**Kick-off: remote control battle spider**

Our retailers want a fighting toy for children from eight up: a six-legged walking robot that shoots soft discs at another one and shows when it has been hit. We plan 200,000 a year. It must work with our existing 2.4 GHz handset.

What it has to do:
- Walk in any direction on a smooth floor at 4 m/min or more. It reaches a heading half a turn away within 2 s, with no limit on repeated turning.
- Carry twelve soft discs (12 g in all), throw them 6 m and empty itself within 20 s.
- Count hits on a target. The third hit stops it.
- Lose armour from a leg when a disc strikes that armour. A child refits it without tools.
- Wade through 75 mm of water.
- Run on 6 V from household AA cells (14.5 x 50.5 mm each) for six hours of light play, with the drives on half of the time.

Limits:
- 1 kg ready to play.
- 280 mm high with the launcher level, and inside a 380 mm circle in any stance, to suit the shelf box.
- EN 71-1 and EN IEC 62115.
- Ex-works cost of 17 US dollars without cells. Motors and hand assembly are where such toys usually overrun.

We are a toy and plastic components maker. We have a toolroom, a press shop, die casting, blow and injection moulding, thermoforming, decorating and packing lines. Around us are the usual suppliers of turned parts, springs, rubber, foam, wire goods, small motors, fasteners and circuit boards.

## Design

**Six legs on one motor**

The cost aim decides the walking drive. A servo at each lift and swing joint would need twelve servos, and they alone would take much of 17 dollars. I use one motor for all six legs. Three alternate legs always stand, so the robot needs no balance control.

Each set of three legs hangs on a ring. The ring is carried round a vertical circle of 3.75 mm radius and kept level. When it sinks, its legs rise; when it moves along the heading, their feet move the other way. The two rings run half a turn apart.

The hips lie 37 mm from the centre and the ring's balls 17.5 mm, which leaves a lever of 19.5 mm. The foot stands about 90 mm outside the hip. At a mass budget of 820 g the weight is 8 N, so the standing legs pull their ring down with 8 x 90 / 19.5 = 37 N. With the weight added, I design the turret's thrust face for 46 N.

At the crank that pull makes up to 37 N x 3.75 mm = 0.14 N m. With friction and the change of legs I estimate 0.13 N m root mean square and 0.27 N m at the peak. A brushed 280 motor drives through 36/10 x 3 x 3 x 3 = 97:1 and gives 0.135 N m at 82 rpm. That margin is thin. At the full 1 kg the legs would ask 0.16 N m, so I hold the mass well below the limit. A detent clutch in the first wheel slips at about 17 N mm, or 17 x 27 = 0.46 N m at the crank before losses, above the walking peak.

**Which way is forward**

Driving the left and right legs separately would steer, but the launcher would still need its own turning axis. Instead the cranks ride in the turret, while the rings stay in line with the legs. The stride then follows the turret, and one turning motor both steers and aims.

Each ring has a tongue in a sliding shoe that keeps it in line. The tongue also twists the ring by up to asin(3.75/29) = 7.4 degrees. I set the two shoes opposite each other, so that the second step takes back the body's turn from the first. The feet still slide in and out on the floor. What that costs in speed and torque stays open until the walking test.

The turret could run on a ball race. A plain acetal bush is cheaper, and the friction allows it: 46 N x 0.1 x (19.6 + 12.3) mm = 0.15 N m. The 130 motor gives 0.19 N m through 425:1, at 135 degrees a second.

**The leg**

A gimbal block in the thigh's drum gives swing and lift. A link runs from the ring's ball through the thigh to the top of the shin and slides on a pin on the way, so one ball drives both lift and knee. That pin and the two knee pivots are 3 x 16 mm steel pins, and what moves on them has 3.2 mm bores or slots.

Links and carriers are PA6-GF30. If one leg takes the whole load, the lower carrier sees 37 N at 17.5 mm, which is 0.65 N m. In its 6.4 x 3 mm neck that is 68 MPa, too much for ABS. Damp PA6-GF30 breaks at about 110 MPa, so it bears this once; its fatigue there has to be worked out. Gears, rings and hip blocks are acetal, since they run on their neighbours. The shells are ABS.

The armour has two stiff hooks with undercut barbs 0.7 mm high. A plunger with 1.9 N behind it draws them tight. A hit rocks the armour in by up to 1.5 mm and frees the barbs; the plunger, bearing on a 35 degree ramp, then shoves it down and off. A softer spring would risk shedding it in walking.

**Throwing the discs**

A spring gun must be cocked for every shot. A spinning wheel only needs the next disc. The wheel is 29 mm across and turns at 14,500 rpm, so its rim runs at 22 m/s. The disc rolls between wheel and fence, squeezed by 2 mm, and leaves at half of that, 11 m/s. At 1 g it carries 0.06 J.

Level, it would fall to the floor in about 2 m, so the launcher must tilt. At 25 degrees the range without drag is 11² x sin 50° / 9.81 = 9.4 m. A gear motor raises it by a lever, whose clutch slips at about 0.12 N m and so spares the gears from a child's hand. A second gear motor feeds 50 discs a minute.

**Everything electric turns together**

Cells in the hip body would sit nearer the water and need a slip ring. I put four AA cells, all motors and the board in or on the turret. The lowest cell then stays more than 120 mm above the floor, even when the body sinks between two steps, and the turret turns without end.

The leads end in keyed plugs, with a different series or number of poles for each pin-out. Those to the launcher pass beside its hinge in a slack bow and then through a four-pole sprung-pin connector. The walking motor and the launcher each have a resettable fuse that holds 0.75 A. A jammed launcher may open its fuse slowly, so the controller also ends a volley after 16 s.

**Moulds and the bench**

At 200,000 a year there are 1.2 million of most leg pieces, so nearly everything is injection moulded and all legs share their thighs, shins and armour. Main walls are about 1.5 mm, with draft on drawn faces. Many notches lean 3 to 4 degrees where the mould halves shut on each other. The gearbox and battery box have feet that are open at the end, which saves side cores. The cell contacts are stamped. Motors, shafts, switches and connectors are bought. Tapping screws are all 2 mm: 128 of 6 mm and five of 8 mm.

The turret base with its turning gears goes into the hip body and is held by a retainer. The walking gearbox is stacked on timing pins and lowered in. The body is then turned over in a jig for the rings and legs, and closed with six screws. The battery box, shell, pod and launcher follow, and the cells and armour come last.

For service, the launcher pulls off its clips at about 20 N, an estimate. The battery door has one captive screw, and the bottom cover opens the rings.

**Against the brief**

- Walking, 4 m/min: to be tested. A foot at the side swings 3.75 x 90 / 19.5 = 17 mm each way, so two steps a turn at 82 rpm give at most 5.6 m/min. Feet ahead and behind swing at most about 3.75 x 84 / 30 = 10.5 mm, so the mean is nearer 4.5 m/min, and slip takes some more. If less than 4 m/min is left, the legs need a stronger motor with less reduction.
- Half a turn in 2 s: to be tested. At the rated speed it takes 180 / 135 = 1.3 s, but the torque margin is only 0.04 N m, and dragging feet or tired cells can use that up. Endless turning: met, there is no stop and no lead to twist.
- Twelve discs within 20 s: to be tested. It takes 14.4 s at the rated feed, but tired cells slow the feed, and below 45 rpm the limit of 16 s leaves discs in the magazine. It must be raised to 20 s, which is enough down to 12 x 60 / 20 = 36 rpm. The design doesn't have that yet, and whether a jammed launcher bears the 4 s more has to be tested.
- Range of 6 m: to be tested, because drag on so light a disc is uncertain.
- Three hits: a cage works a switch, three lamps count, and the controller stops the drives. To be tested with its firmware.
- Armour: missed in part. I estimate that a disc frees it from 8 m/s on the shield or the middle of the upper pad, and from 10 m/s at that pad's top. Hits on the pad's lower edge or the spine leave it on. It refits by hand. Before release the latch must be changed so that a disc frees the armour wherever it strikes, even when slowed by a flight of 6 m, and tried against shedding in walking. That alters the moulds of shin and armour frame. The model doesn't yet have this new latch.
- Existing handset: to be tested. The board has a 2.4 GHz module, whose protocol must match.
- Wading 75 mm: met for standing water, since the cells are the lowest electric parts and stay above 120 mm. Splashing is to be tested.
- Six hours on 6 V: to be tested. The mean draw is 0.04 + 0.4 / 2 = 0.24 A, or 1.4 Ah. Walking without a pause, I expect about 3.5 hours, or 3.5 x 0.44 = 1.5 Ah. That leaves only some 0.1 Ah for turning at 0.5 A and shooting at 0.45 A, so their share of light play has to be worked out.
- Mass, 1 kg: met on the budget of 820 g, to be weighed. It may come out nearer 870 g, still inside the limit, but walking would then ask 0.13 x 870 / 820 = 0.138 N m of a motor that gives 0.135. Pieces must then be lightened or a stronger motor chosen.
- Height, 280 mm: met, 254 mm with the launcher level.
- Circle, 380 mm: met, about 345 mm over the armour in the widest stance.
- EN 71-1 and EN IEC 62115: to be tested.
- 17 dollars: not costed. One walking motor, shared leg pieces, plain bearings and one diameter of tapping screw serve it. The five motors and the hand assembly, with 133 such screws, have to be priced before release.

design.py (build123d, millimetres) builds the pieces and their assembly, and ends with product, the parts list, where each made piece names the folder of its shop programs. Its other words: bodies: what moves as one, the first standing still; joins: how the copies of a body hold; joints: a tree, each at 0 in the pose drawn; stops: copies that meet at the end of a range; loops: pins that close a linkage; couples: gears, screws, belts and cables; followers: pushed along until they touch; cables: drawn only; order: each copy with the way it comes from, and how far; show: about six seconds of the product at work; comes_out: pulls right out; along: threaded on before the wire is fixed; pushed: stays until it is moved on; yearly: how many are made in a year; spec: the ratings, loads, sizes and flows of such a product; turn: leaves its place by turning; drives: what moves each axis; tools: tool points with their payload; balances: it walks, flies, swims or balances; tolerances: datums, sizes and fits that matter, by piece. Part 1 of 5:

FILE: design.py
import math
from bisect import bisect
from functools import cache
from itertools import accumulate

from build123d import *


# ---------------------------------------------------------------- sizes

DRAFT, DEEP_DRAFT = 1.0, 0.6  # degrees on short and on long faces
SHUT = 4  # degrees on the edges of notches and windows, along which a mould's halves shut on each other
WALL, COVE = 1.5, 0.8  # and the radius of the inside corners between walls
SCREW_D, SCREW_L, POD_SCREW_L, SCREW_HEAD = 2, 6, 8, 3.8  # thread-forming screws of one diameter throughout
PILOT, CLEAR, RECESS, BOSS, RECESS_BOSS = 1.6, 2.3, 4.3, 4.2, 6.7
PIN_D, PIN_L, PIN_SEAT, PIN_RUN = 3, 16, 3.05, 3.2  # leg pivots
SHAFT_D, SHAFT_SEAT, SHAFT_RUN = 2, 2.05, 2.15  # gear shafts
CRANK_SHAFT_D, CRANK_SHAFT_RUN = 3, 3.15  # the robot hangs on these
LEAD_IN = 0.3  # at the mouth of a bore

LEG_0 = 13  # first leg from +x; the turret heads for -y
CRANK_PHASE = 40  # past the dead centre at which the lower ring is highest
MID_LIFT, MID_KNEE = 6.3, 2  # a leg at half stroke
RIDE = 2.8  # the standing legs hold the datum of all heights this far above the floor

# Hip body
HIP_R, HIP_Z = 37, 93  # swing and lift axes cross here
BODY_D, BODY_BOTTOM, BAND_Z, BODY_TOP = 85, 69, 119, 130
PILLAR_D, OPENING, COLUMN_R, COLUMN_D, DECK_T = 81, 26, 38.8, 6.4, 1.8
PEG_D, PEG_RUN, PEG_BOTTOM, PEG_TOP = 3.8, 4.05, 66.5, 122
RACE_D, BUSH_T, BUSH_KEY, RING_GEAR_Z, RING_GEAR_T, RETAINER_Z = 36, 1, 1.4, 123.5, 3.8, 117.2
RING_GEAR_SCREW_R, RETAINER_SCREW_R, FLANGE_T = 36, 14.5, 1.6
RING_GEAR_D, BUSH_BORE, BUSH_SEAT = 77.2, RACE_D + 0.2, RACE_D + 0.24 + 2 * BUSH_T
COVER_T, COVER_SEAT = 2, 67.3

# Rings and carriers
THROW, BALL_R, BALL_D = 3.75, 17.5, 5.6
UPPER_RING_Z, LOWER_RING_Z, RING_HALF, RING_SCREW_R, RING_SEAT = 106, 88.5, 3.9, 16.4, -1.8
HUB_D, HUB_T, HUB_SEAT, STEM_FOOT, COLLAR_TOP, LIP_D = 26.8, 4.4, -0.5, 1, 6.8, 22.4
HUB_SWELL = 0.2  # comes off the lower hub, whose unfilled nylon grows in damp air
TONGUE_R, TONGUE_D, TONGUE_W, TONGUE_H = 29, 5.4, 4, 5.4
SHOE_R, SHOE_L, SHOE_W, SHOE_H = 24.6, 10.8, 8, 8.2
GUIDES = {"lower": 210, "upper": 30}  # opposite each other: the twist that one ring gives the body in its step, the other takes back
ECCENTRIC_D, STRAP_D, CARRIER_T, STEM_T, STEM_TOP = 12.2, 15.6, 3, 4.2, 129
STRAP_EDGE = 0.8  # rounds a carrier's straps and bar, so that they slide past the ends of the idler's teeth
LOWER_STEM_HALF, UPPER_STEM_HALF, UPPER_STEM_X, UPPER_CARRIER_X, STEM_GUIDE_TOP = 3.2, 4.3, 5.9, 9.3, 121.5
UPPER_HUB_SCREWS = [(UPPER_STEM_X, -2.3), (UPPER_STEM_X, 2.3)]
WELL = [(-4, -11, 2), (11.2, -11, 2), (11.2, 11, 2), (-4, 11, 2)]  # the carriers pass here

# Thigh, from the lift axis: outward, up
KNEE, GUIDE_PIN = (84, -9), (13, 6)
DRUM_D, THIGH_HALF, TIP_HALF = 46, 10, 6
THIGH_ROOT = [(8, -13.5, 2), (66, -15.5, 3), (66, 19, 3), (8, 15.5, 2)]
THIGH_TIP = [(58, -14.9, 2), (91, -16.4, 6.6), (91, -2, 6), (76, -0.5, 3), (74, 8, 6), (71, 19, 3), (58, 18.1, 2)]
THIGH_SCREWS, COVER_SCREWS = [(40, -6), (60, -3)], [(29, -6), (51, -6)]
ROD_T, ROD_DEPTH, SLOT_TILT, SLOT_L = 3.6, 9.6, {"upper": 6, "lower": 12.5}, 15.4
COVER_SEAT_Z, COVER_HALF, BULGE_HALF = 10.2, 11.8, 16
COVERS = {
    "long": dict(plate=[(16, -15, 5), (49, -15.5, 3), (55, -11, 3), (68, -10, 3), (74.5, 13, 5), (70, 19.3, 2), (36, 19.3, 2), (32, 15, 2), (25, 14, 5), (15, 0, 9)],
                 bulge=[(15.4, -15.6, 5), (50, -16, 3), (55, -12, 3), (62, -11, 3), (62, 11, 4), (53, 19.8, 4), (37, 19.8, 3), (32, 15.6, 3), (24.5, 14.6, 5), (14.4, 0, 9)], roof=(37, 64)),
    "short": dict(plate=[(26, -12, 5), (51, -12.5, 3), (56, -8.5, 3), (68, -8, 3), (69, 19.3, 2), (44, 19.3, 2), (39, 15, 2), (25, 14, 6)],
                  bulge=[(23.4, -12.6, 5), (52, -13, 3), (56, -9.5, 3), (63, -9, 3), (63, 13, 4), (57, 19.8, 4), (44, 19.8, 3), (39, 15.6, 3), (23.4, 14.6, 6)], roof=(44, 64)),
}
TONGUE_X, ROOF_BAND = 40, 5  # the raised tongue on a thigh cover, and the half width of the band on its roof

# Shin, from the lower knee pivot: outward, up
TOP_PIVOT = (-4, 30)
SHIN_HALF, CHEEK_HALF, SHELL_HALF, CAP_HALF, CHEEK_Y = 6, 8, 9.4, 12.6, -11
SHIN_FRONT = 26.8
SHIN = [(0.5, -84, 3), (7.5, -84, 3), (10, -76, 4), (13, -73, 6), (20, -52, 40), (SHIN_FRONT, -31, 12), (SHIN_FRONT, 5, 12), (20, 29, 10), (8, 36.5, 10),
        (-9, 39, 5), (-12.5, 30, 4), (-12.5, 21, 3), (-7.5, 16, 3), (-7.5, -5, 6), (-2.5, -13, 12), (3, -42, 110)]
SHELL = [(1.8, -83.3, 2.5), (7.8, -83.3, 2.5), (10.6, -76, 4), (13.8, -73, 6), (20.9, -52, 40), (27.8, -31, 12), (27.8, 4, 1.5), (7.4, 2, 1.5), (7, -6.5, 6), (-1, -12.5, 1.5), (4.4, -42, 110)]
KNEE_CAP = [(6.8, 0.5, 2.5), (28.6, 3.2, 2.5), (22.4, 27, 8), (18.5, 32.5, 8), (9.6, 39.6, 2.2), (6.5, 28, 14), (-4.5, 19, 8), (-6.5, 10, 5), (3.5, 6.5, 6)]
CAP_SCREW, SHELL_SCREWS, SHIN_SCREWS = (-1.5, 13.5), [(6, -14.5), (9.5, -43.5)], [(14, 15), (9.5, -56)]
ZIGZAG = [(23, -9), (13, -8), (17, -14), (11, -20), (16, -24), (9.5, -29), (14, -34), (10, -37), (15, -42), (11.5, -49), (17.5, -49), (23, -31)]
EJECTOR_Y, EJECTOR_L, EJECTOR_TIP, RAMP, ARMOUR_GIVE = -17, 10, 1.2, 35, 1.5
ARMOUR_STOPS = (CHEEK_Y + WALL, -4)  # from and to, on the bare shin above the lips of its shells
HOOKS, HOOK_T, HOOK_W, BARB = (-5.2, -28.4), 1.6, 5.4, 0.7  # the heights of their upper faces
SPRING_BACK, SPRING_L, SPRING_D, SPRING_WIRE = 13, 6.5, 4.4, 0.35

# Armour, from the lower knee pivot: outward, up
SPINE_BACK = [(15.2, -70), (23, -50), (31.5, -32), (36.4, -27), (38.6, -8), (38.6, 2), (39.8, 5), (39.8, 10.4), (44, 17.4)]
SPINE_FRONT = [(48.5, 17), (46.3, 2.5), (41.8, 2), (41.8, -8), (38.4, -28), (36.4, -32), (27.8, -49.5), (25.2, -50.5), (17.2, -70)]
SHIELD_AT, SHIELD_LEAN = (49.5, 18), 41
SHIELD = [(-1.6, 17.4, -9), (-1.0, 18.4, -3.4), (1.0, 19, -0.7), (4.5, 19.3, 0.2), (18, 19.3, 0.9), (28, 18.4, 0.2), (32, 17.2, -0.9), (35, 16, -2.6), (42, 13.8, -4.4), (50, 11.6, -6)]  # along, half width, crown
SHIELD_EDGE = [(39.8, 5), (39.8, 10), (31, 17.6), (24.5, 30), (24.6, 39.4), (18.2, 42.8), (8, 51), (8, 56)]
UPPER_PAD_AT, UPPER_PAD_LEAN, LOWER_PAD_AT, LOWER_PAD_LEAN = (43.4, -31.5), -8, (20.2, -72.5), -23
UPPER_PAD = [(0, 18.6, -3), (1, 20, -1.5), (3.5, 21.2, -0.3), (9, 21.6, 0.4), (17, 21.7, 0.6), (25, 21.6, 0.3), (30.5, 21.2, -0.4), (33, 20, -1.6), (34, 18.4, -3.2)]
LOWER_PAD = [(-6, 16.6, -2), (0, 17.4, -0.9), (3, 18, -0.1), (12, 18.6, 0.2), (21, 18.8, 0), (23.4, 18, -0.9), (24.4, 16.8, -2.2)]
UPPER_PAD_EDGE = [(33, -33.5), (26, -31), (23, -25), (23.5, -12), (26.5, -3), (31, 2), (37, 4)]
LOWER_PAD_EDGE = [(18, -72.6), (9.5, -72.6), (7, -69.5), (14.5, -50.5), (18, -46)]
STUDS, STUD_D, STUD_TIP = [(-9, -9), (-9, 9)], 8, 49.8  # up, across
BADGE, BADGE_TIP = (-22.5, 0), 46.4
RIBS, RIB_L, RIB_W = [(-55.5, 28.6), (-60.8, 26.4), (-66.1, 24.1)], 18, 2.6  # up, crest

# Motors: can diameter, thickness over its flats, length, end cap, terminals, shaft length, boss diameter and height
MOTOR_280, MOTOR_130 = (24.2, 18.3, 30.8, 6, 3.5, 10, 8, 2), (20.1, 15.1, 25, 5, 3, 9, 6.1, 1.6)
MOTOR_POSTS = [(4.6, -4.6), (-4.8, 5.2)]  # on the end cap of a 130
N20_W, N20_H, N20_GEARS, N20_CAN, N20_SHAFT, N20_SHAFT_L, N20_FLAT, N20_APART, N20_THREAD = 12, 10, 9, 15, 3, 10, 2.5, 9, 1.6
PRESS, SNUG, KNURL_PRESS = 0.08, 0.05, 0.02  # interference of an acetal bore on a D shaft; of a wheel on a neck whose flats carry the torque; on a shaft whose knurl does

# Walking gearbox: y and z, its shafts lie along x
WALK_M, TURN_M, WALK_MOTOR_TEETH, TURN_MOTOR_TEETH, PINION_TEETH, WHEEL_TEETH, RING_TEETH = 0.6, 0.5, 10, 8, 12, 36, 126
SHIFT, THINNING, SLACK, END_PLAY = 0.3, 0.05, 0.1, 0.2
CRANK_Z, IDLER_ANGLE = 145, 30
WALK_CENTRES = WALK_M * (PINION_TEETH + WHEEL_TEETH) / 2 + SLACK
CRANK_APART = 2 * WALK_CENTRES * math.cos(math.radians(IDLER_ANGLE))
CRANKS = [(0, CRANK_Z), (-CRANK_APART, CRANK_Z)]
IDLER = (-CRANK_APART / 2, CRANK_Z + WALK_CENTRES * math.sin(math.radians(IDLER_ANGLE)))
WALK_MOTOR = (IDLER[0] + WALK_M * (WALK_MOTOR_TEETH + WHEEL_TEETH) / 2 + SLACK, IDLER[1])
GEARBOX_OUT, GEARBOX_LEFT, GEARBOX_RIGHT = -13.9, -12.3, 9.8
WALK_FACE, WALK_STEP, FIRST_WHEEL_X, CRANK_GEAR = 3, 3.4, -11.8, (2, 5.8)
WALK_SHAFTS, WALK_SHAFT_L = [(CRANKS[0], -13, CRANK_SHAFT_D), (CRANKS[1], -14.3, CRANK_SHAFT_D), (IDLER, -14.3, SHAFT_D)], 26  # place, start, diameter
THRUST_D, THRUST_T, TIMING_R, TIMING_D = 19.2, 0.3, 8, 1.6
GEARBOX = [(-30, 132, 1), (15.5, 132, 1), (15.5, 156, 3), (11, 163.6, 3), (1, 163.6, 3), (-5, 158, 3), (-24, 158, 3), (-27, 163.6, 2), (-33, 163.6, 3), (-33, 156, 3), (-30, 150, 3)]
GEARBOX_POSTS, GEARBOX_FEET, FOOT_T = [(-29.6, 160.3), (8.6, 160.3), (12, 135.5)], [(-18.5, -14), (14.6, -6.2)], 1.8
WALK_NECK, WALK_FLATS, PINION_L = 5.2, 4.4, 3.6
GATE_SINK, GATE_ROOM, CRANK_GATE = 0.5, 1.8, (-2.4, 3.8)  # on a face that runs, the gate lies over a groove or recess in its mate
HUB_GATE, GATE_RECESS, IDLER_HUB_D, IDLER_END = 1.6, 4.4, 5.4, GEARBOX_RIGHT - GATE_SINK - END_PLAY  # a gate on the end of a hub, from its axis
CLUTCH_R, NOTCHES, NOTCH_DEPTH, CLUTCH_SLOT, WALK_ARM, TURN_ARM = 2.8, 6, 0.35, 0.9, (7.2, 1.2), (5.4, 0.9)  # an arm's length and thickness

# Turning gearbox: x and y, its shafts stand upright
TURN_CENTRES = TURN_M * (PINION_TEETH + WHEEL_TEETH) / 2 + SLACK
TURN_R = TURN_M * (RING_TEETH - PINION_TEETH) / 2  # no slack here: the play of bush and neck gives it
TURN_Y = math.sqrt(TURN_R**2 - (TURN_CENTRES / 2) ** 2)
TURN_OUT, TURN_LAY, TURN_MOTOR_ANGLE = (-TURN_CENTRES / 2, TURN_Y), (TURN_CENTRES / 2, TURN_Y), 197
TURN_MOTOR = tuple(c + (TURN_M * (TURN_MOTOR_TEETH + WHEEL_TEETH) / 2 + SLACK) * f(math.radians(TURN_MOTOR_ANGLE)) for c, f in zip(TURN_OUT, (math.cos, math.sin)))
TURN_MOTOR_SET = 35  # its flats face the drum
TURN_FACE, TURN_STEP, TURRET_WHEEL_Z, TURN_COVER_Z, TURN_MOTOR_Z = 2.6, 3.2, 133.3, 143.2, 145.4
TURN_NECK, TURN_FLATS, TURN_SHAFT_TOP, OUT_SHAFT_L, LAY_SHAFT_L = 4.6, 4.0, 144.4, 20, 16
TURN_COVER = [(-34, 15.4, 3), (-22, 12.6, 3), (-16.6, 12.8, 1.5), (-14.6, 16.2, 1.5), (18, 16.2, 2), (18, 33.6, 3), (6, 36, 10), (-17.8, 36, 5), (-34, 23, 3)]
TURN_COVER_SCREWS, TURN_COVER_POST = [(15.4, 20), (-31, 18.5)], (14, 31)

# Turret
DRUM_R, BASE_Z, FLOOR_Z, SEAM_Z, TOP_Z, PLATFORM_Z = 42.3, 130.4, 132, 143, 167, 171
SIDE_BOX, CONE_RISE = [(-54, -10.6, 2), (-43.15, -10.6, 0.4), (-43.15, -28, 2), (-20, -28, 2), (-20, 30, 2), (-54, 30, 2)], 31
SHELL_POSTS, POST_Z, HUMP_TOP = [(-47.4, 15), (16.5, -31.8)], 150, 176.4
PANELS = [(-80, -57, 149), (-54, -42, 153), (50, 75, 149), (80, 112, 149)]  # from and to round the drum, and the lower edge
NOSE_BLOCK = [(-21.5, 143.1, 2), (6.5, 143.1, 2), (6.5, 167, 2), (-21.5, 167, 2)]
NOSE_SNOUT = [(-13.6, 152.5, 1), (-8.4, 148.5, 3), (0.4, 148.5, 3), (5.2, 152.5, 1), (5.2, 165.8, 1), (-13.6, 165.8, 1)]
NOSE_Y, SNOUT_Y, NOSE_LEDGE, DOME_AT, DOME_D, NOSE_SCREW = -59, -70, 1, (-4, 158), 12, (-54, 162.6)
NOSE_FINS, NOSE_SLOT_LEAN = [(0.1, 4.6), (-18.6, -16.7)], 3
LEVER_AT, LEVER_X, LEVER_T, LEVER_CRANK, LEVER_RANGE = (-18, 158.7), -43.4, 3.9, 4.3, 62
LEVER_SLOT, STOP_R, LEVER_HUB_D, LEVER_HUB_END = 7.4, 6.2, 13.6, -9.4
LIFT_BOSS_D, LIFT_DRUM_D, LIFT_WEB, LIFT_NOTCHES, LIFT_NOSE = 5.4, 10.6, 1.8, 12, 0.3  # the lever's clutch
LIFT_FINGERS, LIFT_FINGER_T, LIFT_GAP, LIFT_NOSE_L, LIFT_COVE = 6, 0.8, 3, 1.5, 0.5  # a finger's thickness, and the gap between two, at their tips
LEVER = [(5, -5.4, 3), (5, 8.5, 8), (-29, 8.5, 22), (-42, 0, 12), (-45, -6.6, 1.2), (-14, -6.6, 6)]
LIFT_MOTOR_X = -41.3
TILT_AT, TILT_X, TILT_L, TILT_LUG, TILT_RANGE = (23, 170), -41, 20, 3, 26
WIRE_SLOT, HINGE_WIRES = [(12.9, 4.6, 1), (19.6, 4.6, 1), (19.6, 17.4, 1), (12.9, 17.4, 1)], (-40.6, 13.6)
CONNECTOR_AT, CONNECTOR_W, CHIMNEY_D, TRAY_Z = (-58.4, -18.4), 4.2, 3.8, 169.1
LEAD_D, LEAD_BEND, LEAD_Z, LEAD_HOLE, POLE_PITCH = 0.9, 2.8, 164.6, (5, 6.4), 2

# Battery bay, for IEC LR6 cells of 14.5 x 50.5
BAY_Y, BAY_Z, BAY_BACK, BAY_RIM, BAY_WALL = 1.5, 153, 19.7, 51, 1.4
BAY_HALF_L, BAY_HALF_H, CELL_PITCH, CELL_X, CELL_L = 27.15, 14.95, 14.6, 28.3, 50.3
BAY_FEET, DOOR_SCREW_Z, DOOR_TOP, DOOR_T, DOOR_RIBS, DOOR_TAB = [(15, -18), (15, 8)], 171.3, 174.4, 1.6, 8, 8
BAY_PANEL = [(-4.4, 17), (12.9, 17), (12.5, 47.5, 0.6), (0, 47.5, 0.6), (-4, 44, 0.6)]  # up, outward
INSERT_D, INSERT_L, INSERT_Z, INSERT_BOSS, WASHER_T, RIBBON_W, RIBBON_T = 3, 3, BAY_RIM - 0.6, 6, 0.5, 10, 0.12
STRIP_T, STRIP_BEND, FINGER_L, FINGER_W, FINGER_GAP = 0.2, 0.8, 8, 4.6, 0.5
CREST_OFF, CREST_ANGLE, FINGER_TAIL = 1.4, 36, 2.9  # the crest lies behind the cell's axis
BLADE_W, BLADE_END, STEM_WIDTH, CONTACT_FOOT, CONTACT_PEG, CONTACT_HOLE = 10.6, 1.2, 3, 8, 3, 1.5
TERMINAL_W, DIVIDER_T, DIVIDER_H = 8.6, 1.3, 1.2  # the terminals leave room for a rib on each side of the cross contact's stem
STAKE_D, STAKE_HEAD, STAKE_T = 1.4, 2.2, 0.5

# Launcher
MAGAZINE, MAGAZINE_D, MAGAZINE_TOP, SLOT_Z = (-18, -22), 51.8, 247, 197
DISC_D, DISC_T, DISCS = 46, 6.3, 12
MOUNT_Z, DECK_Z, DECK_FLOOR, LID_Z, LID_TOP, MOUTH_Y = 167.2, 170, 171.6, 179.6, 181.2, -50
WHEEL_AT, WHEEL_D, WHEEL_RIBS, SQUEEZE = (-54, -36), 29, 36, 2
PUSHER_AT, PUSHER_R, PUSHER_REST, FEED_SET = (-46, -2), 16.8, 100, 54.5
MOUNT = [(3.6, -53, 3), (3.6, 9, 3), (-27, 9, 3), (-32.6, 19, 1.5), (-51.5, 19, 4), (-63, 6, 6), (-63, -24, 3), (-50, -30, 3), (-50, -53, 3)]
DECK = [(8.2, MOUTH_Y, 1), (8.2, 1, 3), (-5, 9, 4), (-27, 9, 3), (-36, 18.6, 14), (-57, 18.6, 16), (-68.4, 6, 16), (-68.4, -24, 8), (-71, -30, 10), (-71, -43, 14), (-61, -53, 14), (-44.4, -55.6, 2.5), (-43.2, MOUTH_Y, 0.6)]
DECK_SCREWS, MOUNT_PEGS = [(4.8, -2.5), (-65.2, -19), (-47.2, -51.9)], [((-10, 5.2), 2.6), ((-23, 5.2), 3.2)]
SPIGOT_AT, SPIGOT_D, MOUNT_FLOOR = (-27, -40.5), 3.2, 168.4
CLIPS, CLIP_W, CLIP_T, CLIP_BARB, CLIP_Z = [(-44, -21.4), (0.6, -2.6)], 3.2, 1.3, 0.5, 177.1  # the middles of their faces, which look to +x
TOWER = [(-63.6, -48, 5), (-44.6, -48, 2), (-44.6, -12.4, 2), (-35.3, 0.6, 2), (-47.1, 9.1, 2), (-62, -11.7, 6), (-62, -22, 3), (-63.6, -26, 3)]
TOWER_TOP, TOWER_SCREW, TOWER_POST = 211.5, (-47.8, 203), (-52.6, -16)

# Target pod: y, its half width, and the height of its back
POD_X, POD_HALF, POD_FOOT, POD_WAIST, POD_POWER = 30.5, 21.5, 168.6, 172, 3.8
POD = [(-53, 13, 188.4), (-48, 15.2, 190), (-41, 18, 192.6), (-30, 21, 197.5), (-18, POD_HALF, 204), (-4, POD_HALF, 211), (10, POD_HALF, 214), (22, POD_HALF, 211), (32, 21.2, 203), (38, 20.6, 194), (43, 20, 184)]
POD_FRONT, POD_REAR = -49, 41
HOOD_MIDDLE, HOOD_SIDE = [(-24, 208.5), (-6, 211.5), (-6, 229.6), (-24, 231)], [(-23, 214.5), (-10, 215.5), (-10, 224), (-23, 225)]
HOOD_HALF, HOOD_Z, FACE_Y, FACE_T = 20.5, 219.8, -20, 1.5
NECK, NECK_HALF = [(-17, 196, 3.5), (10, 200, 3.5), (5.5, 225, 5), (-14, 226.4, 3), (-13.4, 211, 5)], 12
POD_STUDS, POD_STUD_D, POD_RIVETS = [(-33, 187), (-3, 196), (11, 199), (24, 200)], 7.4, [(-44 + 4.5 * k, 175) for k in range(4)]
STUD_RISE, LOW_STUD_RISE, LOW_STUDS = 3, 1.7, POD_STUDS[:2]  # on the left these two stand lower, since the launcher swings past them
POD_LUGS, LUG_T, POD_SEAT, POD_FLOOR_SCREWS = [POD_STUDS[0], (35, 177)], 1.6, 1.3, [(24, -31), (20.6, 33.6)]
GRILLE, CELL_AF, CELL_WEB = (-16.6, 190.6), 2.5, 1.4
GRILLE_FRAME = [(-26.8, 186.6, 1.6), (-18, 180, 1.6), (-6.6, 191.8, 1.6), (-10, 200.2, 1.6), (-24.8, 197.8, 1.6)]
RIDGE = [(-26, 176.6, 0.3), (-19, 176.6), (-7, 184.6, 8), (12, 191, 12), (30.5, 191.4, 0.5), (30.5, 192.8, 0.5), (11.7, 192.4, 12), (-7.6, 185.9, 8), (-19.4, 178), (-26, 178, 0.3)]
LOUVRES, LOUVRE_W, LOUVRE_HALF, RELIEF = (-43, -38.5, -34), 2.6, 8, 0.9  # y of the three across the nose
POD_LEDGE, POD_LEDGE_OUT = (30.6, 169, 40.4, 183), 23.4  # round the vent at the rear corner
SPIKE_AT, SPIKE_D, SPIKE_TIP, SPIKE_BASE, SPIKE_PEG = (18.4, 197.3), 5, -39, -24, (-25.8, 2)  # from the seam and up; the peg's y and diameter
LAMPS, LAMP_D, LAMP_BAR, LENS_DEPTH = [220 + 5 * k for k in (1, 0, -1)], 3.8, (13, 4.4), 5.2  # heights; the middle one is a bar
LAMP_SEATS, LENS_HALF = [LAMPS[1] + 4.4 * k for k in (1, 0, -1)], 2.75
VENTS, VENT_Z, VENT_W = [(-6, 4), (1, 6), (8, 8), (15, 9.5), (22, 10), (29, 9)], 179, 4  # y and height
CAGE_AT, CAGE_BAR, STEM_W, CAGE_RANGE, CAGE_PIN = (-50.1, 172.5), 1.8, 9, (-1.6, 3.4), 2.4
CAGE_BEND = [(19, 0), (27, 5.6), (49, 21)]  # up, back
HIT_SWITCH, LED_D, LED_LEGS = (-44.2, 181), 3, 2.5
BOARD_AT, BOARD_T = (29, 2, 174.5), 1.2
BOARD_SCREWS, POWER_SWITCH = [(44.4, -23.5), (15, -2), (43.5, 27.5)], (13.3, 24)
SOCKETS = {"battery": (21, 17.1), "walk": (27, 16.6), "turn": (27, 9.3), "lift": (27, 2), "launch": (21, 9.3), "feed": (21, 2), "hit": (14.6, -22)}
# To the sizes of JST PH, EH and ZH and of Molex Micro-Latch: pitch, the body beyond the end poles, its back and front, its height, the mated height, a pin, its tail and the board's hole
PLUG_SIZES = {"PH": (2, 1.95, -1.7, 2.8, 6, 8, 0.6, 3.4, 0.75), "EH": (2.5, 2.5, -1.6, 2.2, 6, 8.1, 0.7, 3.2, 1), "ZH": (1.5, 1.5, -1.3, 2.2, 4.5, 5.6, 0.5, 2.7, 0.73),
              "Micro-Latch": (2, 2, -1.5, 2.15, 5.5, 6.7, 0.5, 3.4, 0.8)}
SERIES = {"battery": "EH", "walk": "PH", "turn": "PH", "lift": "PH", "launch": "Micro-Latch", "feed": "Micro-Latch", "hit": "ZH"}  # one for each pin-out, so that no swapped lead does harm
BRIDGE_SOCKETS, LAUNCHER_SOCKETS = ([name for name in SOCKETS if SERIES[name] == series] for series in ("PH", "Micro-Latch"))
LAMP_SOCKET, LAMP_POLES = (38.6, -21.35), 4

TOP, FOOT_UP = (Align.CENTER, Align.CENTER, Align.MAX), (Align.CENTER, Align.CENTER, Align.MIN)

# ---------------------------------------------------------------- moulded features


def taper(length, draft=DRAFT):
    return abs(length) * math.tan(math.radians(draft))


def turned(point, angle, about=(0, 0)):
    c, s = math.cos(math.radians(angle)), math.sin(math.radians(angle))
    return about[0] + point[0] * c - point[1] * s, about[1] + point[0] * s + point[1] * c


def around(radius, count, first=0):
    return [turned((radius, 0), first + 360 * k / count) for k in range(count)]


def oblong(x0, y0, x1, y1, r=0):
    return [(x0, y0, r), (x1, y0, r), (x1, y1, r), (x0, y1, r)]


def contour(corners, z=0, inset=0, least=0):
    """The closed outline through corners (x, y, radius), moved inward by inset; outer corners have a radius of least or more."""
    if sum(a[0] * b[1] - a[1] * b[0] for a, b in zip(corners, corners[1:] + corners[:1])) < 0:
        corners = corners[::-1]
    count, points = len(corners), [Vector(c[0], c[1], z) for c in corners]
    ways = [(points[(k + 1) % count] - points[k]) for k in range(count)]
    units = [w.normalized() for w in ways]
    bends = [math.atan2(units[k - 1].cross(units[k]).Z, units[k - 1].dot(units[k])) for k in range(count)]
    radii = [max(c[2] if len(c) > 2 else 0, least * (b > 0)) for c, b in zip(corners, bends)]
    legs = [r * math.tan(abs(b) / 2) for r, b in zip(radii, bends)]
    room = [min(1, (ways[k].length - 0.1) / max(legs[k] + legs[(k + 1) % count], 1e-9)) for k in range(count)]
    runs = []
    for k, bend in enumerate(bends):
        before, after = units[k - 1], units[k]
        inward = (Vector(-before.Y, before.X) + Vector(-after.Y, after.X)).normalized()
        corner = points[k] + inward * (inset / math.cos(bend / 2))
        r = radii[k] and max(radii[k] * min(room[k - 1], room[k]) - math.copysign(1, bend) * inset, 0.2)
        leg, sag = r * math.tan(abs(bend) / 2), math.copysign(r / math.cos(bend / 2) - r, bend)
        runs.append((corner - before * leg, corner + inward * sag, corner + after * leg) if r else (corner,))
    edges = []
    for run, following in zip(runs, runs[1:] + runs[:1]):
        edges += [Edge.make_three_point_arc(*run)] if len(run) == 3 else []
        edges.append(Edge.make_line(run[-1], following[0]))
    return Wire(edges)


def end_rounded(solid, z, radius):
    return solid.fillet(radius, [e for e in solid.edges() if all(abs((e @ t).Z - z) < 1e-4 for t in (0, 0.4, 1))]) if radius else solid


def footed(solid, z):
    """A post or rib, with its foot rounded into the face at this height."""
    if z is None:
        return solid
    box = solid.bounding_box()
    ground = slab(oblong(box.min.X - 3, box.min.Y - 3, box.max.X + 3, box.max.Y + 3), z, z + math.copysign(9, z - box.center().Z), 0)
    both = (solid + ground).solid()
    roots = [e for wire in both.faces().filter_by(Plane.XY).sort_by_distance((box.min.X - 2, box.min.Y - 2, z))[0].inner_wires() for e in wire.edges()]
    return (both.fillet(COVE, roots) - ground).solid()


def slab(corners, z0, z1, draft=DRAFT, edge=0, inset=0, on=Plane.XY, foot=None):
    """An outline drawn out from z0 to z1, narrowing by its draft; edge rounds the far rim, and foot is the height of the face that it is rounded into."""
    lean = taper(z1 - z0, draft)
    least = edge and edge + inset + lean + 0.15
    return on * footed(end_rounded(Solid.make_loft([contour(corners, z0, inset, least), contour(corners, z1, inset + lean, least)], ruled=True), z1, edge), foot)


def stub(at, d, z0, z1, draft=DRAFT, edge=0, on=Plane.XY, foot=None):
    """A round pin from z0 to z1, narrowing by its draft."""
    base = Plane((*at, z0), x_dir=(0.6, 0.8, 0), z_dir=(0, 0, z1 - z0))
    solid = Solid.make_cone(d / 2, d / 2 - taper(z1 - z0, draft), abs(z1 - z0), base) if draft else Solid.make_cylinder(d / 2, abs(z1 - z0), base)
    return on * footed(end_rounded(solid, z1, edge), foot)


def flatted(d, flats, z0, z1):
    return stub((0, 0), d, z0, z1, 0) & slab(oblong(-d, -flats / 2, d, flats / 2), z0, z1, 0)


def pad(*outline, **how):
    add(slab(*outline, **how))


def pocket(*outline, **how):
    add(slab(*outline, **how), mode=Mode.SUBTRACT)


def posts(places, *size, **how):
    add([stub(at, *size, **how) for at in places])


def holes(places, *size, **how):
    add([stub(at, *size, **how) for at in places], mode=Mode.SUBTRACT)


def cut(*solids):
    add(list(solids), mode=Mode.SUBTRACT)


def screw_seats(places, face, seat, under, draft=DEEP_DRAFT, on=Plane.XY):
    """A recess for a screw's head from face down to seat, and its clearance hole on to under."""
    way = math.copysign(1, face - seat)
    holes(places, RECESS, seat, face + way, -draft, on=on)
    holes(places, CLEAR, seat, under - way * 0.1, 0, on=on)


def pilots(places, mouth, end, on=Plane.XY):
    """Holes for the screws: drafted along the draw, plain where a side core forms them."""
    drawn = on == Plane.XY
    holes(places, PILOT + 0.05 * drawn, mouth, end, DEEP_DRAFT * drawn, on=on)


def bores(places, d, narrow, wide):
    """Holes for pins and shafts, true to size at their narrow end."""
    holes(places, d, narrow, wide, -DEEP_DRAFT)


def lead_ins(places, d, mouth, way, size=LEAD_IN):
    """Chamfers the mouths of holes that run up (way 1) or down from there."""
    holes(places, d + 2 * size, mouth, mouth + way * (size + 0.1), 45)


def through_bore(d, z0, z1):
    holes([(0, 0)], d, z0, z1, 0)
    lead_ins([(0, 0)], d, z0, 1)
    lead_ins([(0, 0)], d, z1, -1)


def arch(x, middle, half, crown, foot, power):
    """A section across X: a full arch that stands on foot, its sides leaning in by the draft."""
    rise, turns = crown - foot, [k * math.pi / 400 for k in range(401)]
    lean = taper(rise, 2)
    highs = [abs(math.sin(t)) ** (2 / power) if 0 < k < 400 else 0 for k, t in enumerate(turns)]
    fine = [Vector(x, middle + (half - lean * h) * math.copysign(abs(math.cos(t)) ** (2 / power), math.cos(t)), foot + rise * h) for t, h in zip(turns, highs)]
    run = [0, *accumulate((b - a).length for a, b in zip(fine, fine[1:]))]
    spots = [(bisect(run, s := run[-1] * k / 14) - 1, s) for k in range(1, 14)]
    points = [fine[0], *(fine[i] + (fine[i + 1] - fine[i]) * ((s - run[i]) / (run[i + 1] - run[i])) for i, s in spots), fine[-1]]
    ways = [Vector(0, -lean, way * rise).normalized() * (run[-1] / 14) for way in (1, -1)]
    return Wire([Edge.make_spline(points, ways, parameters=list(range(15)), scale=False), Edge.make_line(fine[-1], fine[0])])


def hull(rows, foot, power, wall=0.0, middle=0.0, on=Plane.XY, count=18):
    """A smooth solid along X through rows (x, half width, crown). With wall: the room inside, which runs past both ends and the foot."""
    if wall:
        near = [(rows[max(k - 1, 0)], rows[min(k + 1, len(rows) - 1)]) for k in range(len(rows))]
        rows = [(r[0], *(r[i] - wall * min(math.hypot(1, (b[i] - a[i]) / (b[0] - a[0])), 1.5) for i in (1, 2))) for r, (a, b) in zip(rows, near)]
        rows = [(rows[0][0] - 0.6, *rows[0][1:]), *rows[1:-1], (rows[-1][0] + 0.6, *rows[-1][1:])]
    steps = [math.hypot(b[0] - a[0], max(abs(b[1] - a[1]), abs(b[2] - a[2]))) for a, b in zip(rows, rows[1:])]
    rates = [[(v - u) / h for u, v in zip(a, b)] for a, b, h in zip(rows, rows[1:], steps)]
    slopes = [rates[0], *([2 * p * q / (p + q) if p * q > 0 else 0 for p, q in zip(a, b)] for a, b in zip(rates, rates[1:])), rates[-1]]
    sections = []
    for i in range(count):
        s, k = i * sum(steps) / (count - 1), 0
        while k < len(steps) - 1 and s > steps[k]:
            s, k = s - steps[k], k + 1
        t, h = s / steps[k], steps[k]
        x, half, crown = [(1 + 2 * t) * (1 - t) ** 2 * a + t * (1 - t) ** 2 * h * p + t * t * (3 - 2 * t) * b + t * t * (t - 1) * h * q for a, b, p, q in zip(rows[k], rows[k + 1], slopes[k], slopes[k + 1])]
        sections.append(on * arch(x, middle, half, crown, foot - wall / 3, power))
    return Solid.make_loft(sections)


def toothing(module, count, shift, inside=False):
    """An involute gear's outline, 20 degrees, with a tooth on +x; inside: the hole of an internal gear."""
    pitch, angle = module * count / 2, math.radians(20)
    base, tip, root = pitch * math.cos(angle), pitch + module * (shift + (1.25 if inside else 1)), pitch + module * (shift - (1 if inside else 1.25))
    tip -= 0.15 * module * (count < 10)  # so few teeth would come to a point
    involute = lambda a: math.tan(a) - a
    half = lambda r: math.degrees((math.pi / 2 + 2 * shift * math.tan(angle)) / count + (1 if inside else -1) * THINNING / (2 * pitch) + involute(angle) - involute(math.acos(min(base / r, 1))))
    start = max(base, root)
    flank = [start, (start + tip) / 2, tip]
    edges = []
    for k in range(count):
        at = lambda r, side, tooth=k: Vector(*turned((r, 0), 360 * tooth / count + side * half(r)))
        edges += [Edge.make_line(at(root, -1), at(start, -1))] if start > root else []
        edges += [Edge.make_three_point_arc(*(at(r, -1) for r in flank)), Edge.make_line(at(tip, -1), at(tip, 1)), Edge.make_three_point_arc(*(at(r, 1) for r in flank[::-1]))]
        edges += [Edge.make_line(at(start, 1), at(root, 1))] if start > root else []
        edges.append(Edge.make_line(at(root, 1), at(root, -1, k + 1)))
    return Face(Wire(edges))


def teeth(module, count, z0, z1, **how):
    shift = SHIFT if count != WHEEL_TEETH else -SHIFT
    extrude(Pos(0, 0, z0) * toothing(module, count, shift, bool(how)), z1 - z0, dir=(0, 0, 1), **how)


def mirrored(part):
    with BuildPart() as other:
        add(part)
        mirror(about=Plane.XY, mode=Mode.REPLACE)
    return other.part


# ---------------------------------------------------------------- the leg's linkage, in its own plane from the lift axis


def top_pivot(lift, knee):
    return turned(turned(TOP_PIVOT, knee, KNEE), lift)


def mid_ball(ring):
    return BALL_R - HIP_R, (UPPER_RING_Z if ring == "upper" else LOWER_RING_Z) - HIP_Z


def leg_angles(ring, ball):
    """Lift, knee and the turn of the link, with the link's ball at this place."""
    ball_0, top_0, pin_0 = mid_ball(ring), top_pivot(MID_LIFT, MID_KNEE), turned(GUIDE_PIN, MID_LIFT)
    heading = lambda a, b: math.degrees(math.atan2(b[1] - a[1], b[0] - a[0]))

    def misfit(lift, knee):
        top, pin = top_pivot(lift, knee), turned(GUIDE_PIN, lift)
        turn = heading(ball, top) - heading(ball_0, top_0)
        pin = turned((pin[0] - ball[0], pin[1] - ball[1]), -turn, ball_0)
        return math.dist(ball, top) - math.dist(ball_0, top_0), turned((pin[0] - pin_0[0], pin[1] - pin_0[1]), -SLOT_TILT[ring])[1], turn

    lift, knee = MID_LIFT, MID_KNEE
    for _ in range(12):
        (f, g, turn), (f1, g1, _), (f2, g2, _) = misfit(lift, knee), misfit(lift + 1e-4, knee), misfit(lift, knee + 1e-4)
        det = ((f1 - f) * (g2 - g) - (f2 - f) * (g1 - g)) / 1e-4
        lift, knee = lift - (f * (g2 - g) - g * (f2 - f)) / det, knee - (g * (f1 - f) - f * (g1 - g)) / det
    return lift, knee, turn


def ring_pose(ring, phase):
    """Where a ring's middle is, and how far its tongue, in the shoe, turns it from the legs."""
    side = 1 if ring == "lower" else -1
    y, z = side * THROW * math.sin(math.radians(phase)), side * THROW * math.cos(math.radians(phase))
    return (0, y, mid_ball(ring)[1] + HIP_Z + z), -math.degrees(math.asin(y * math.cos(math.radians(LEG_0 + GUIDES[ring])) / TONGUE_R))


def leg_pose(k, phase):
    """Swing, lift, knee, the link's turn and its ball's place for leg k."""
    ring = ("lower", "upper")[k % 2]
    middle, yaw = ring_pose(ring, phase)
    u, v = turned(turned((BALL_R, 0), LEG_0 + 60 * k + yaw, middle), -LEG_0 - 60 * k)
    ball = -math.hypot(HIP_R - u, v), middle[2] - HIP_Z
    return math.degrees(math.atan2(-v, HIP_R - u)), *leg_angles(ring, ball), ball


# ---------------------------------------------------------------- legs


def make_hip_block():
    """A gimbal inside the thigh's drum: upright pegs for the swing, trunnions for the lift, and a window for the link."""
    half_w, half_h, half_t = THIGH_HALF - WALL - 0.2, 20.4, PEG_D / 2
    with BuildPart() as block:
        for side in (1, -1):
            pad([(-half_w, -8, 2), (-5, -half_h, 2), (5, -half_h, 2), (half_w, -8, 2), (half_w, 8, 2), (5, half_h, 2), (-5, half_h, 2), (-half_w, 8, 2)], 0, side * half_t)
        posts([(0, 0)], PEG_D, half_h - 1, PEG_TOP - HIP_Z, 0, edge=0.6, on=Plane.ZX)
        posts([(0, 0)], PEG_D, 1 - half_h, PEG_BOTTOM - HIP_Z, 0, edge=0.6, on=Plane.ZX)
        for side in (1, -1):
            posts([(0, 0)], PEG_D - 0.2, side * (half_w - 1), side * THIGH_HALF, 0, edge=0.5, on=Plane.YZ)
            pocket(oblong(-ROD_T / 2 - 0.3, -12, ROD_T / 2 + 0.3, 17, 0.8), 0, side * 3, -DRAFT)
    return block.part


def link(ring):
    """The link from a ring's ball to the knee's upper pivot. It slides on a pin of the thigh, and so rocks it."""
    ball = mid_ball(ring)
    local = lambda p: (p[0] - ball[0], p[1] - ball[1])
    pin, bend, eye = local(turned(GUIDE_PIN, MID_LIFT)), local(turned((58, 9.5), MID_LIFT)), local(top_pivot(MID_LIFT, MID_KNEE))
    slot = lambda along, across: turned((along, across), SLOT_TILT[ring], pin)
    h, waist = ROD_DEPTH / 2, {"upper": -2.6, "lower": 3.2}[ring]
    blade = [(5.4, -2, 0), (10, -3, 4), (19, waist - 4.4, 8), (*slot(-6, -h), 8), (*slot(9, -h), 8), (bend[0] + 1, bend[1] - 3.2, 15), (eye[0] + 2, eye[1] - 3, 0),
             (eye[0] - 1.5, eye[1] + 3, 0), (bend[0] - 1, bend[1] + 3.2, 15), (*slot(9, h), 8), (*slot(-7, h), 8), (19, waist + 3.8, 8), (10, 2.6, 4), (5.4, 2, 0)]
    with BuildPart() as rod:
        Sphere(BALL_D / 2, rotation=(0, 0, 180))
        for side in (1, -1):
            add(slab([(1, -1.15), (6, -1.95), (6, 1.95), (1, 1.15)], 0, side * ROD_T / 2) & slab([(0, -0.95), (7, -2.05), (7, 2.05), (0, 0.95)], -3, 3, 0, on=Plane.XZ))  # the neck thickens toward the blade
        for side in (1, -1):
            pad(blade, 0, side * ROD_T / 2)
            posts([eye], 7.6, 0, side * ROD_T / 2)
        for side in (1, -1):
            holes([eye], PIN_RUN, 0, side * 2, -DRAFT)
            holes([(0, 0)], 1.6, 0, side * 3, -DRAFT)  # cores the ball
            pocket([(*slot(a * SLOT_L / 2, b * PIN_RUN / 2), 1.5) for a, b in ((-1, -1), (1, -1), (1, 1), (-1, 1))], 0, side * 2, -DRAFT)
    return rod.part


def make_upper_ring_link():
    return link("upper")


def make_lower_ring_link():
    return link("lower")

@cache
def thigh_half():
    inside = THIGH_HALF - WALL
    with BuildPart() as half:
        posts([(0, 0)], DRUM_D, 0, THIGH_HALF, edge=1.6)
        pad(THIGH_ROOT, 0, THIGH_HALF, edge=1.2)
        pad(THIGH_TIP, 0, TIP_HALF, edge=0.8)
        holes([(0, 0)], DRUM_D - 2 * WALL, 0, inside, edge=COVE)
        pocket(THIGH_ROOT, 0, inside, edge=COVE, inset=WALL)
        pocket(THIGH_TIP, 0, TIP_HALF - WALL, edge=COVE, inset=WALL)
        pocket([(1, 25), (-4.6, 4), (-5, -25), (-30, -25), (-30, 25)], 0, 11, -SHUT)  # the drum is open toward the rings
        pocket([(0, 19), (8.6, 19), (10.8, 25), (0, 25)], 0, PEG_D / 2 + 0.3)  # the hip block's pegs pass here
        pocket(oblong(-6, -25, 3.8, -19), 0, PEG_D / 2 + 0.3)
        pocket([(58, 21), (58, 14), (70, 4.5), (80, 4.5), (80, 21)], 0, ROD_T / 2 + 0.4)  # the link leaves here
        posts([GUIDE_PIN], 6, inside, ROD_T / 2 + 0.2, foot=inside)
        posts([KNEE], 6.4, TIP_HALF - WALL, 0, foot=TIP_HALF - WALL)
        posts(COVER_SCREWS, BOSS + 0.2, inside, 4.5, foot=inside)
        bores([GUIDE_PIN], PIN_SEAT - 0.03, PIN_L / 2 + 0.3, 1)
        lead_ins([GUIDE_PIN], PIN_SEAT + 0.1, ROD_T / 2 + 0.2, 1)
        holes([KNEE], PIN_RUN, 0, TIP_HALF + 1, -DEEP_DRAFT)
        holes([(0, 0)], PEG_D, inside - 1, THIGH_HALF + 1, 0)
        lead_ins([(0, 0)], PEG_D, inside, 1)
        pilots(COVER_SCREWS, THIGH_HALF, 4)
    return half.part


def make_right_thigh():
    with BuildPart() as thigh:
        add(thigh_half())
        posts(THIGH_SCREWS, RECESS_BOSS + 0.3, THIGH_HALF - WALL, -1, foot=THIGH_HALF - WALL)
        screw_seats(THIGH_SCREWS, THIGH_HALF, 0.5, -1)
    return thigh.part


def make_left_thigh():
    with BuildPart() as thigh:
        add(mirrored(thigh_half()))
        posts(THIGH_SCREWS, BOSS + 0.2, WALL - THIGH_HALF, -1, foot=WALL - THIGH_HALF)
        pilots(THIGH_SCREWS, -1, WALL - THIGH_HALF)
    return thigh.part


def thigh_cover_bulge(kind, wall=0.0):
    return slab(COVERS[kind]["bulge"], COVER_SEAT_Z - wall / 10, BULGE_HALF - wall, 24, edge=1.4 - wall / 2, inset=wall * 1.05)


@cache
def thigh_cover(kind):
    shape, roof_y = COVERS[kind], 19.3
    low = shape["bulge"][0][1]
    seat = COVER_SEAT_Z + 1.6
    with BuildPart() as cover:
        pad(shape["plate"], COVER_SEAT_Z, COVER_HALF, 8)
        add(thigh_cover_bulge(kind))
        pad([(TONGUE_X - 6, low + 2.9, 0.5), (TONGUE_X + 6, low + 2.9, 0.5), (TONGUE_X + 4.6, 8, 4.4), (TONGUE_X - 4.6, 8, 4.4)], BULGE_HALF - 0.6, BULGE_HALF + 0.8, 20)
        start, end = shape["roof"]
        strip = lambda low, high, more, r: [(start - more, roof_y + low, r), (end + more, roof_y + low + 0.7, r), (end + more, roof_y + high + 0.8, r), (start - more, roof_y + high, r)]
        roof = slab(strip(-0.9, 2, 0, 0), COVER_SEAT_Z, 0.05) & slab(oblong(start, 0, end, 30), COVER_SEAT_Z, 0, SHUT)  # its ends lean
        add(roof - slab(strip(1, 4, 1, 0), 0, COVER_SEAT_Z, -DEEP_DRAFT))  # it meets the other cover's
        pad(strip(-0.9, 0.55, 0, 0), COVER_SEAT_Z, COVER_SEAT_Z + 1.4, 8)
        pad(strip(0, 1.7, -1.5, 0.5), 0.05, ROOF_BAND, 3)  # with a raised band along it
        cut(thigh_cover_bulge(kind, WALL))
        posts(COVER_SCREWS, RECESS_BOSS, BULGE_HALF - WALL + 0.2, THIGH_HALF)
        screw_seats(COVER_SCREWS, BULGE_HALF + 1, seat, THIGH_HALF)
    return cover.part


def make_long_right_cover():
    return thigh_cover("long")


def make_long_left_cover():
    return mirrored(thigh_cover("long"))


def make_short_right_cover():
    return thigh_cover("short")


def make_short_left_cover():
    return mirrored(thigh_cover("short"))


RADIAL = Plane.YZ  # looks outward along the leg


@cache
def shin_half():
    inside, cheek = SHIN_HALF - WALL, CHEEK_HALF - WALL
    wall_x = SHIN_FRONT - WALL
    with BuildPart() as half:
        pad(SHIN, 0, CHEEK_HALF, edge=0.8)
        pocket(oblong(-20, -90, 40, CHEEK_Y), SHIN_HALF, 9, -DRAFT)
        pocket(SHIN, 0, inside, edge=COVE, inset=WALL)
        cut(slab(SHIN, 0, cheek, edge=COVE, inset=WALL) & slab(oblong(-20, CHEEK_Y + WALL, 40, 50), 0, cheek))
        pocket([(-20, CHEEK_Y + WALL), (0, CHEEK_Y + WALL), (0, 20), (-6, 35), (-20, 35)], 0, cheek, SHUT, inset=-taper(cheek, SHUT))  # the fork for thigh and link
        posts([(0, 0)], 7, cheek, TIP_HALF + 0.25)
        posts([TOP_PIVOT], 6.4, cheek, ROD_T / 2 + 0.2, foot=cheek)
        posts([(0, 0), TOP_PIVOT], 9.4, CHEEK_HALF - 0.5, CHEEK_HALF + 0.35, 20)
        posts([(0, 0), TOP_PIVOT], 6, CHEEK_HALF, CHEEK_HALF + 1.6, 12, edge=1.3)  # domes over the pins' ends
        posts([CAP_SCREW], BOSS, cheek, 2.5, foot=cheek)
        posts(SHELL_SCREWS, BOSS, inside, 0.5, foot=inside)
        pad(oblong(SPRING_BACK - 1.2, EJECTOR_Y - 4.2, wall_x + 0.5, EJECTOR_Y + 4.2), inside, 0, foot=inside)  # the ejector's guide
        holes([(EJECTOR_Y, 0)], 5.6, SPRING_BACK, wall_x, 0, on=RADIAL)
        holes([(EJECTOR_Y, 0)], 3.4, wall_x - 1, SHIN_FRONT + 1, 0, on=RADIAL)
        for y in HOOKS:  # the armour's hooks pass here, and their barbs sit in the bevel behind the wall
            low, high = y - HOOK_T - BARB - 0.5, y + 0.05
            pocket([(wall_x - 1, low), (SHIN_FRONT + 1, low), (SHIN_FRONT + 1, high), (wall_x, high), (wall_x + BARB + 0.1, high + BARB + 0.1), (wall_x - 1, high + BARB + 0.1)], 0, HOOK_W / 2 + 0.2, 0)
        pocket([(12, -62), (20, -62), (20, -55), (12, -55)], 0, 1.1, 0)  # and its fin stands here
        for y in (-52, -63):
            pocket(oblong(-2, y - 2.5, 4.6, y + 2.5), 0, 2.8, 0)  # drains in the back
        bores([(0, 0), TOP_PIVOT], PIN_SEAT - 0.03, PIN_L / 2 + 0.25, 1)
        lead_ins([(0, 0)], PIN_SEAT, TIP_HALF + 0.25, 1)
        lead_ins([TOP_PIVOT], PIN_SEAT + 0.1, ROD_T / 2 + 0.2, 1)
        pilots([CAP_SCREW, *SHELL_SCREWS], CHEEK_HALF + 1, 0)
    return half.part


def make_right_shin():
    with BuildPart() as shin:
        add(shin_half())
        posts(SHIN_SCREWS[:1], RECESS_BOSS, CHEEK_HALF - WALL, 0, foot=CHEEK_HALF - WALL)
        posts(SHIN_SCREWS[1:], RECESS_BOSS, SHIN_HALF - WALL, 0, foot=SHIN_HALF - WALL)
        screw_seats(SHIN_SCREWS, CHEEK_HALF, WALL, 0)
    return shin.part


def make_left_shin():
    with BuildPart() as shin:
        add(mirrored(shin_half()))
        posts(SHIN_SCREWS[:1], BOSS, WALL - CHEEK_HALF, 0, foot=WALL - CHEEK_HALF)
        posts(SHIN_SCREWS[1:], BOSS, WALL - SHIN_HALF, 0, foot=WALL - SHIN_HALF)
        pilots(SHIN_SCREWS, 0, -CHEEK_HALF - 1)
    return shin.part


@cache
def shin_shell():
    under, seat = CHEEK_HALF + 0.05, SHIN_HALF + 1.5
    with BuildPart() as shell:
        pad(SHELL, SHIN_HALF, SHELL_HALF, 3, edge=0.7)
        pocket(SHELL, SHIN_HALF, under, inset=1.3)
        pocket(oblong(-20, CHEEK_Y - 0.2, 40, 50), SHIN_HALF, under)
        pad(KNEE_CAP, under, CAP_HALF, 14, edge=1.2)
        pocket(KNEE_CAP, under, CAP_HALF - 1.4, 14, inset=1.4)
        pad([(x, y, 0.6) for x, y in ZIGZAG], SHELL_HALF - 0.2, SHELL_HALF + 0.4, 20)
        pad([(5.4, -53.4, 0.4), (19.2, -52.6, 0.4), (19.6, -51, 0.4), (5.4, -51.8, 0.4)], SHELL_HALF - 0.2, SHELL_HALF + 0.5, 10)
        for x, y in ((3.4, -24), (4.3, -31), (4.8, -38)):
            pad([(x, y - 2.4, 0.3), (x + 3.4, y, 0.3), (x - 0.4, y + 2.4, 0.3)], SHELL_HALF - 0.3, SHELL_HALF + 0.4, 10)
        posts([CAP_SCREW], RECESS_BOSS, CAP_HALF - 1, CHEEK_HALF)
        posts(SHELL_SCREWS, RECESS_BOSS - 0.5, SHELL_HALF - 0.5, SHIN_HALF)
        screw_seats([CAP_SCREW], CAP_HALF, CHEEK_HALF + 1.5, CHEEK_HALF)
        screw_seats(SHELL_SCREWS, SHELL_HALF, seat, SHIN_HALF)
    return shell.part


def make_right_shin_shell():
    return shin_shell()


def make_left_shin_shell():
    return mirrored(shin_shell())


def make_ejector():
    """A plunger, sprung with 1.9 N. It holds the armour's barbs in their bevels, and throws the armour off once a hit has freed them."""
    with BuildPart() as plunger:
        posts([(0, 0)], 5.2, 0, 1.2)
        posts([(0, 0)], 3.1, 1.2, EJECTOR_L, DEEP_DRAFT, edge=EJECTOR_TIP)
        posts([(0, 0)], 3.2, 0, -3, 4, edge=0.4)
    return plunger.part


def make_ejector_spring():
    with BuildPart() as spring:
        Cylinder(SPRING_D / 2, SPRING_L, align=FOOT_UP)
        Cylinder(SPRING_D / 2 - SPRING_WIRE, SPRING_L, align=FOOT_UP, mode=Mode.SUBTRACT)
    return spring.part


# The armour's pieces have X up the shin, Y across it and Z outward; side views are drawn on SIDE.
SIDE = Plane.ZX


def side_view(corners, half=30):
    return slab(corners, -half, half, 0, on=SIDE)


def leaning(at, lean):
    return Plane((at[1], 0, at[0]), x_dir=(math.cos(math.radians(lean)), 0, -math.sin(math.radians(lean))), z_dir=(math.sin(math.radians(lean)), 0, math.cos(math.radians(lean))))


def behind(edge, radius=5):
    """All that lies behind an edge, seen from the side."""
    return side_view([(edge[0][0], -100), edge[0], *((x, y, radius) for x, y in edge[1:-1]), edge[-1], (edge[-1][0], 100), (-60, 100), (-60, -100)], 60)


@cache
def shield_hull(wall=0.0):
    return hull(SHIELD, -17, 3.8, wall, on=leaning(SHIELD_AT, SHIELD_LEAN), count=24)


@cache
def pad_hull(which, wall=0.0):
    rows, at, lean, foot = (UPPER_PAD, UPPER_PAD_AT, UPPER_PAD_LEAN, -24) if which == "upper" else (LOWER_PAD, LOWER_PAD_AT, LOWER_PAD_LEAN, -16)
    return hull(rows, foot, 3.6 if which == "upper" else 4.2, wall, on=leaning(at, lean))


def rib_outline(up, more=0):
    return oblong(up - RIB_W / 2 - more, -RIB_L / 2 - more, up + RIB_W / 2 + more, RIB_L / 2 + more, RIB_W / 2 - 0.1 + more)


def make_armour_frame():
    hook_x = SHIN_FRONT - WALL - 0.07
    hook_sides = lambda more: slab(oblong(-40, -HOOK_W / 2 - more, 10, HOOK_W / 2 + more), 20, 44, -SHUT, inset=taper(SHIN_FRONT - 20, SHUT))  # they widen toward the root
    with BuildPart() as frame:
        add(side_view(SPINE_BACK + SPINE_FRONT) & slab([(-71, -10, 2), (-51, -10, 0), (-50, -12.2, 0), (20, -12.6, 0), (20, 12.6, 0), (-50, 12.2, 0), (-51, 10, 0), (-71, 10, 2)], 10, 52, DEEP_DRAFT))
        for side in (1, -1):
            pocket(oblong(-48.6, side * 3.7, -33, side * 9, 0.4), 20, 40, -DEEP_DRAFT)  # two windows
            pocket(oblong(3.5, side * 3.2, 20, side * 6.2), 36, 52, -DEEP_DRAFT)  # three rails carry the shield
            cut(side_view([(44, 0), (45.6, 20), (52, 20), (52, 0)]) & slab(oblong(-2, side * 5, 22, side * 15), 36, 54, 0))
        add(shield_hull() - behind(SHIELD_EDGE) - side_view([(0, 41), (24, 60), (0, 60)]))
        cut(shield_hull(WALL) & side_view([(10, 9.5), (38, 9.5), (49, 20.5), (30, 60), (0, 60)]))
        pocket(oblong(4, -1.1, 13, 1.1, 0.5), 36, 44.6, DEEP_DRAFT)  # cores the middle rail
        add([stub(at, STUD_D + 0.05, 38, STUD_TIP, DEEP_DRAFT, edge=0.6) - behind(SPINE_BACK, 0) for at in STUDS])
        posts([BADGE], STUD_D, 38.2, BADGE_TIP, DEEP_DRAFT, edge=0.5)
        holes(STUDS, STUD_D - 2.6, STUD_TIP + 0.1, STUD_TIP - 3.4, 3)
        holes([BADGE], STUD_D - 2.4, BADGE_TIP + 0.1, BADGE_TIP - 0.6, 20)
        holes(STUDS, STUD_D - 3, 36, STUD_TIP - 4.9)
        holes([BADGE], STUD_D - 3, 35, BADGE_TIP - 2.1)
        for up, crest in RIBS:
            rib = slab(rib_outline(up), crest - 8, crest + 1, DEEP_DRAFT) - behind(SPINE_BACK, 0)
            add(rib & stub((crest - 34, 0), 68, up - 2, up + 2, 0, on=Plane((0, 0, 0), x_dir=(0, 0, 1), z_dir=(1, 0, 0))))
        for y in HOOKS:  # two stiff hooks with barbs undercut at 45 degrees, which the ejector's push draws tight
            across = lambda corners: side_view([(x, y + up) for x, up in corners])
            hook = across([(41, -HOOK_T - 0.2), (41, BARB + 0.2), (hook_x - 0.8, BARB), (hook_x - 1.6, -0.2), (hook_x - 1.6, -HOOK_T)]) & hook_sides(0)
            add(hook - side_view([(40, -40), (35, -30), (37.4, -27), (40.8, -8), (40.8, 0), (50, 0), (50, -40)]))
            cut(across([(hook_x + BARB + 0.4, BARB + 0.4), (hook_x, 0), (43, -0.2), (43, BARB + 0.8)]) & hook_sides(0.1))  # the window that moulds the barb
        slope = math.tan(math.radians(RAMP))
        touch = SPRING_BACK + SPRING_L + EJECTOR_L + 0.25 * slope + EJECTOR_TIP * (math.hypot(1, slope) - 1)
        ramp = side_view([(40, EJECTOR_Y - 3), (40, EJECTOR_Y + 3), (touch + 3 * slope, EJECTOR_Y + 3), (touch - 3 * slope, EJECTOR_Y - 3)])
        add(ramp & slab(oblong(EJECTOR_Y - 1.8, -1.3, EJECTOR_Y + 2.2, 1.3, 0.4), 39, 27, DEEP_DRAFT))  # the ejector bears on this ramp, and so shoves the armour down once a hit has driven the barbs out of their bevels
        for side in (1, -1):
            add(slab(oblong(ARMOUR_STOPS[0], side * 4.7, ARMOUR_STOPS[1], side * 6.2, 0.3), 40.5, SHIN_FRONT + ARMOUR_GIVE, DEEP_DRAFT))  # a hit rocks it in about its tail, as far as these stops
        add(side_view([(15.4, -60.8), (19.6, -60.8), (21.6, -56), (17.4, -56)], 0.95))  # the fin keeps it upright
    return frame.part


def make_upper_pad():
    with BuildPart() as shell:
        add(pad_hull("upper") - pad_hull("upper", WALL) - behind(UPPER_PAD_EDGE))
        holes([*STUDS, BADGE], STUD_D + 0.1, 38, 52, 0)
        pocket(oblong(-36, -12.5, -28.2, 12.5), 20, 38.6, 0)  # the frame passes both ends
        pocket(oblong(1.6, -12.5, 8, 12.5), 20, 52, 0)
    return shell.part


def make_lower_pad():
    with BuildPart() as shell:
        add(pad_hull("lower") - pad_hull("lower", WALL) - behind(LOWER_PAD_EDGE, 3) - side_view([(0, -72.4), (30, -71.6), (30, -90), (0, -90)]))
        for up, _ in RIBS:
            pocket(rib_outline(up, 0.05), 17, 32, 0)
        pocket(oblong(-50.7, -12.6, -44, 12.6), 10, 40, 0)
    return shell.part
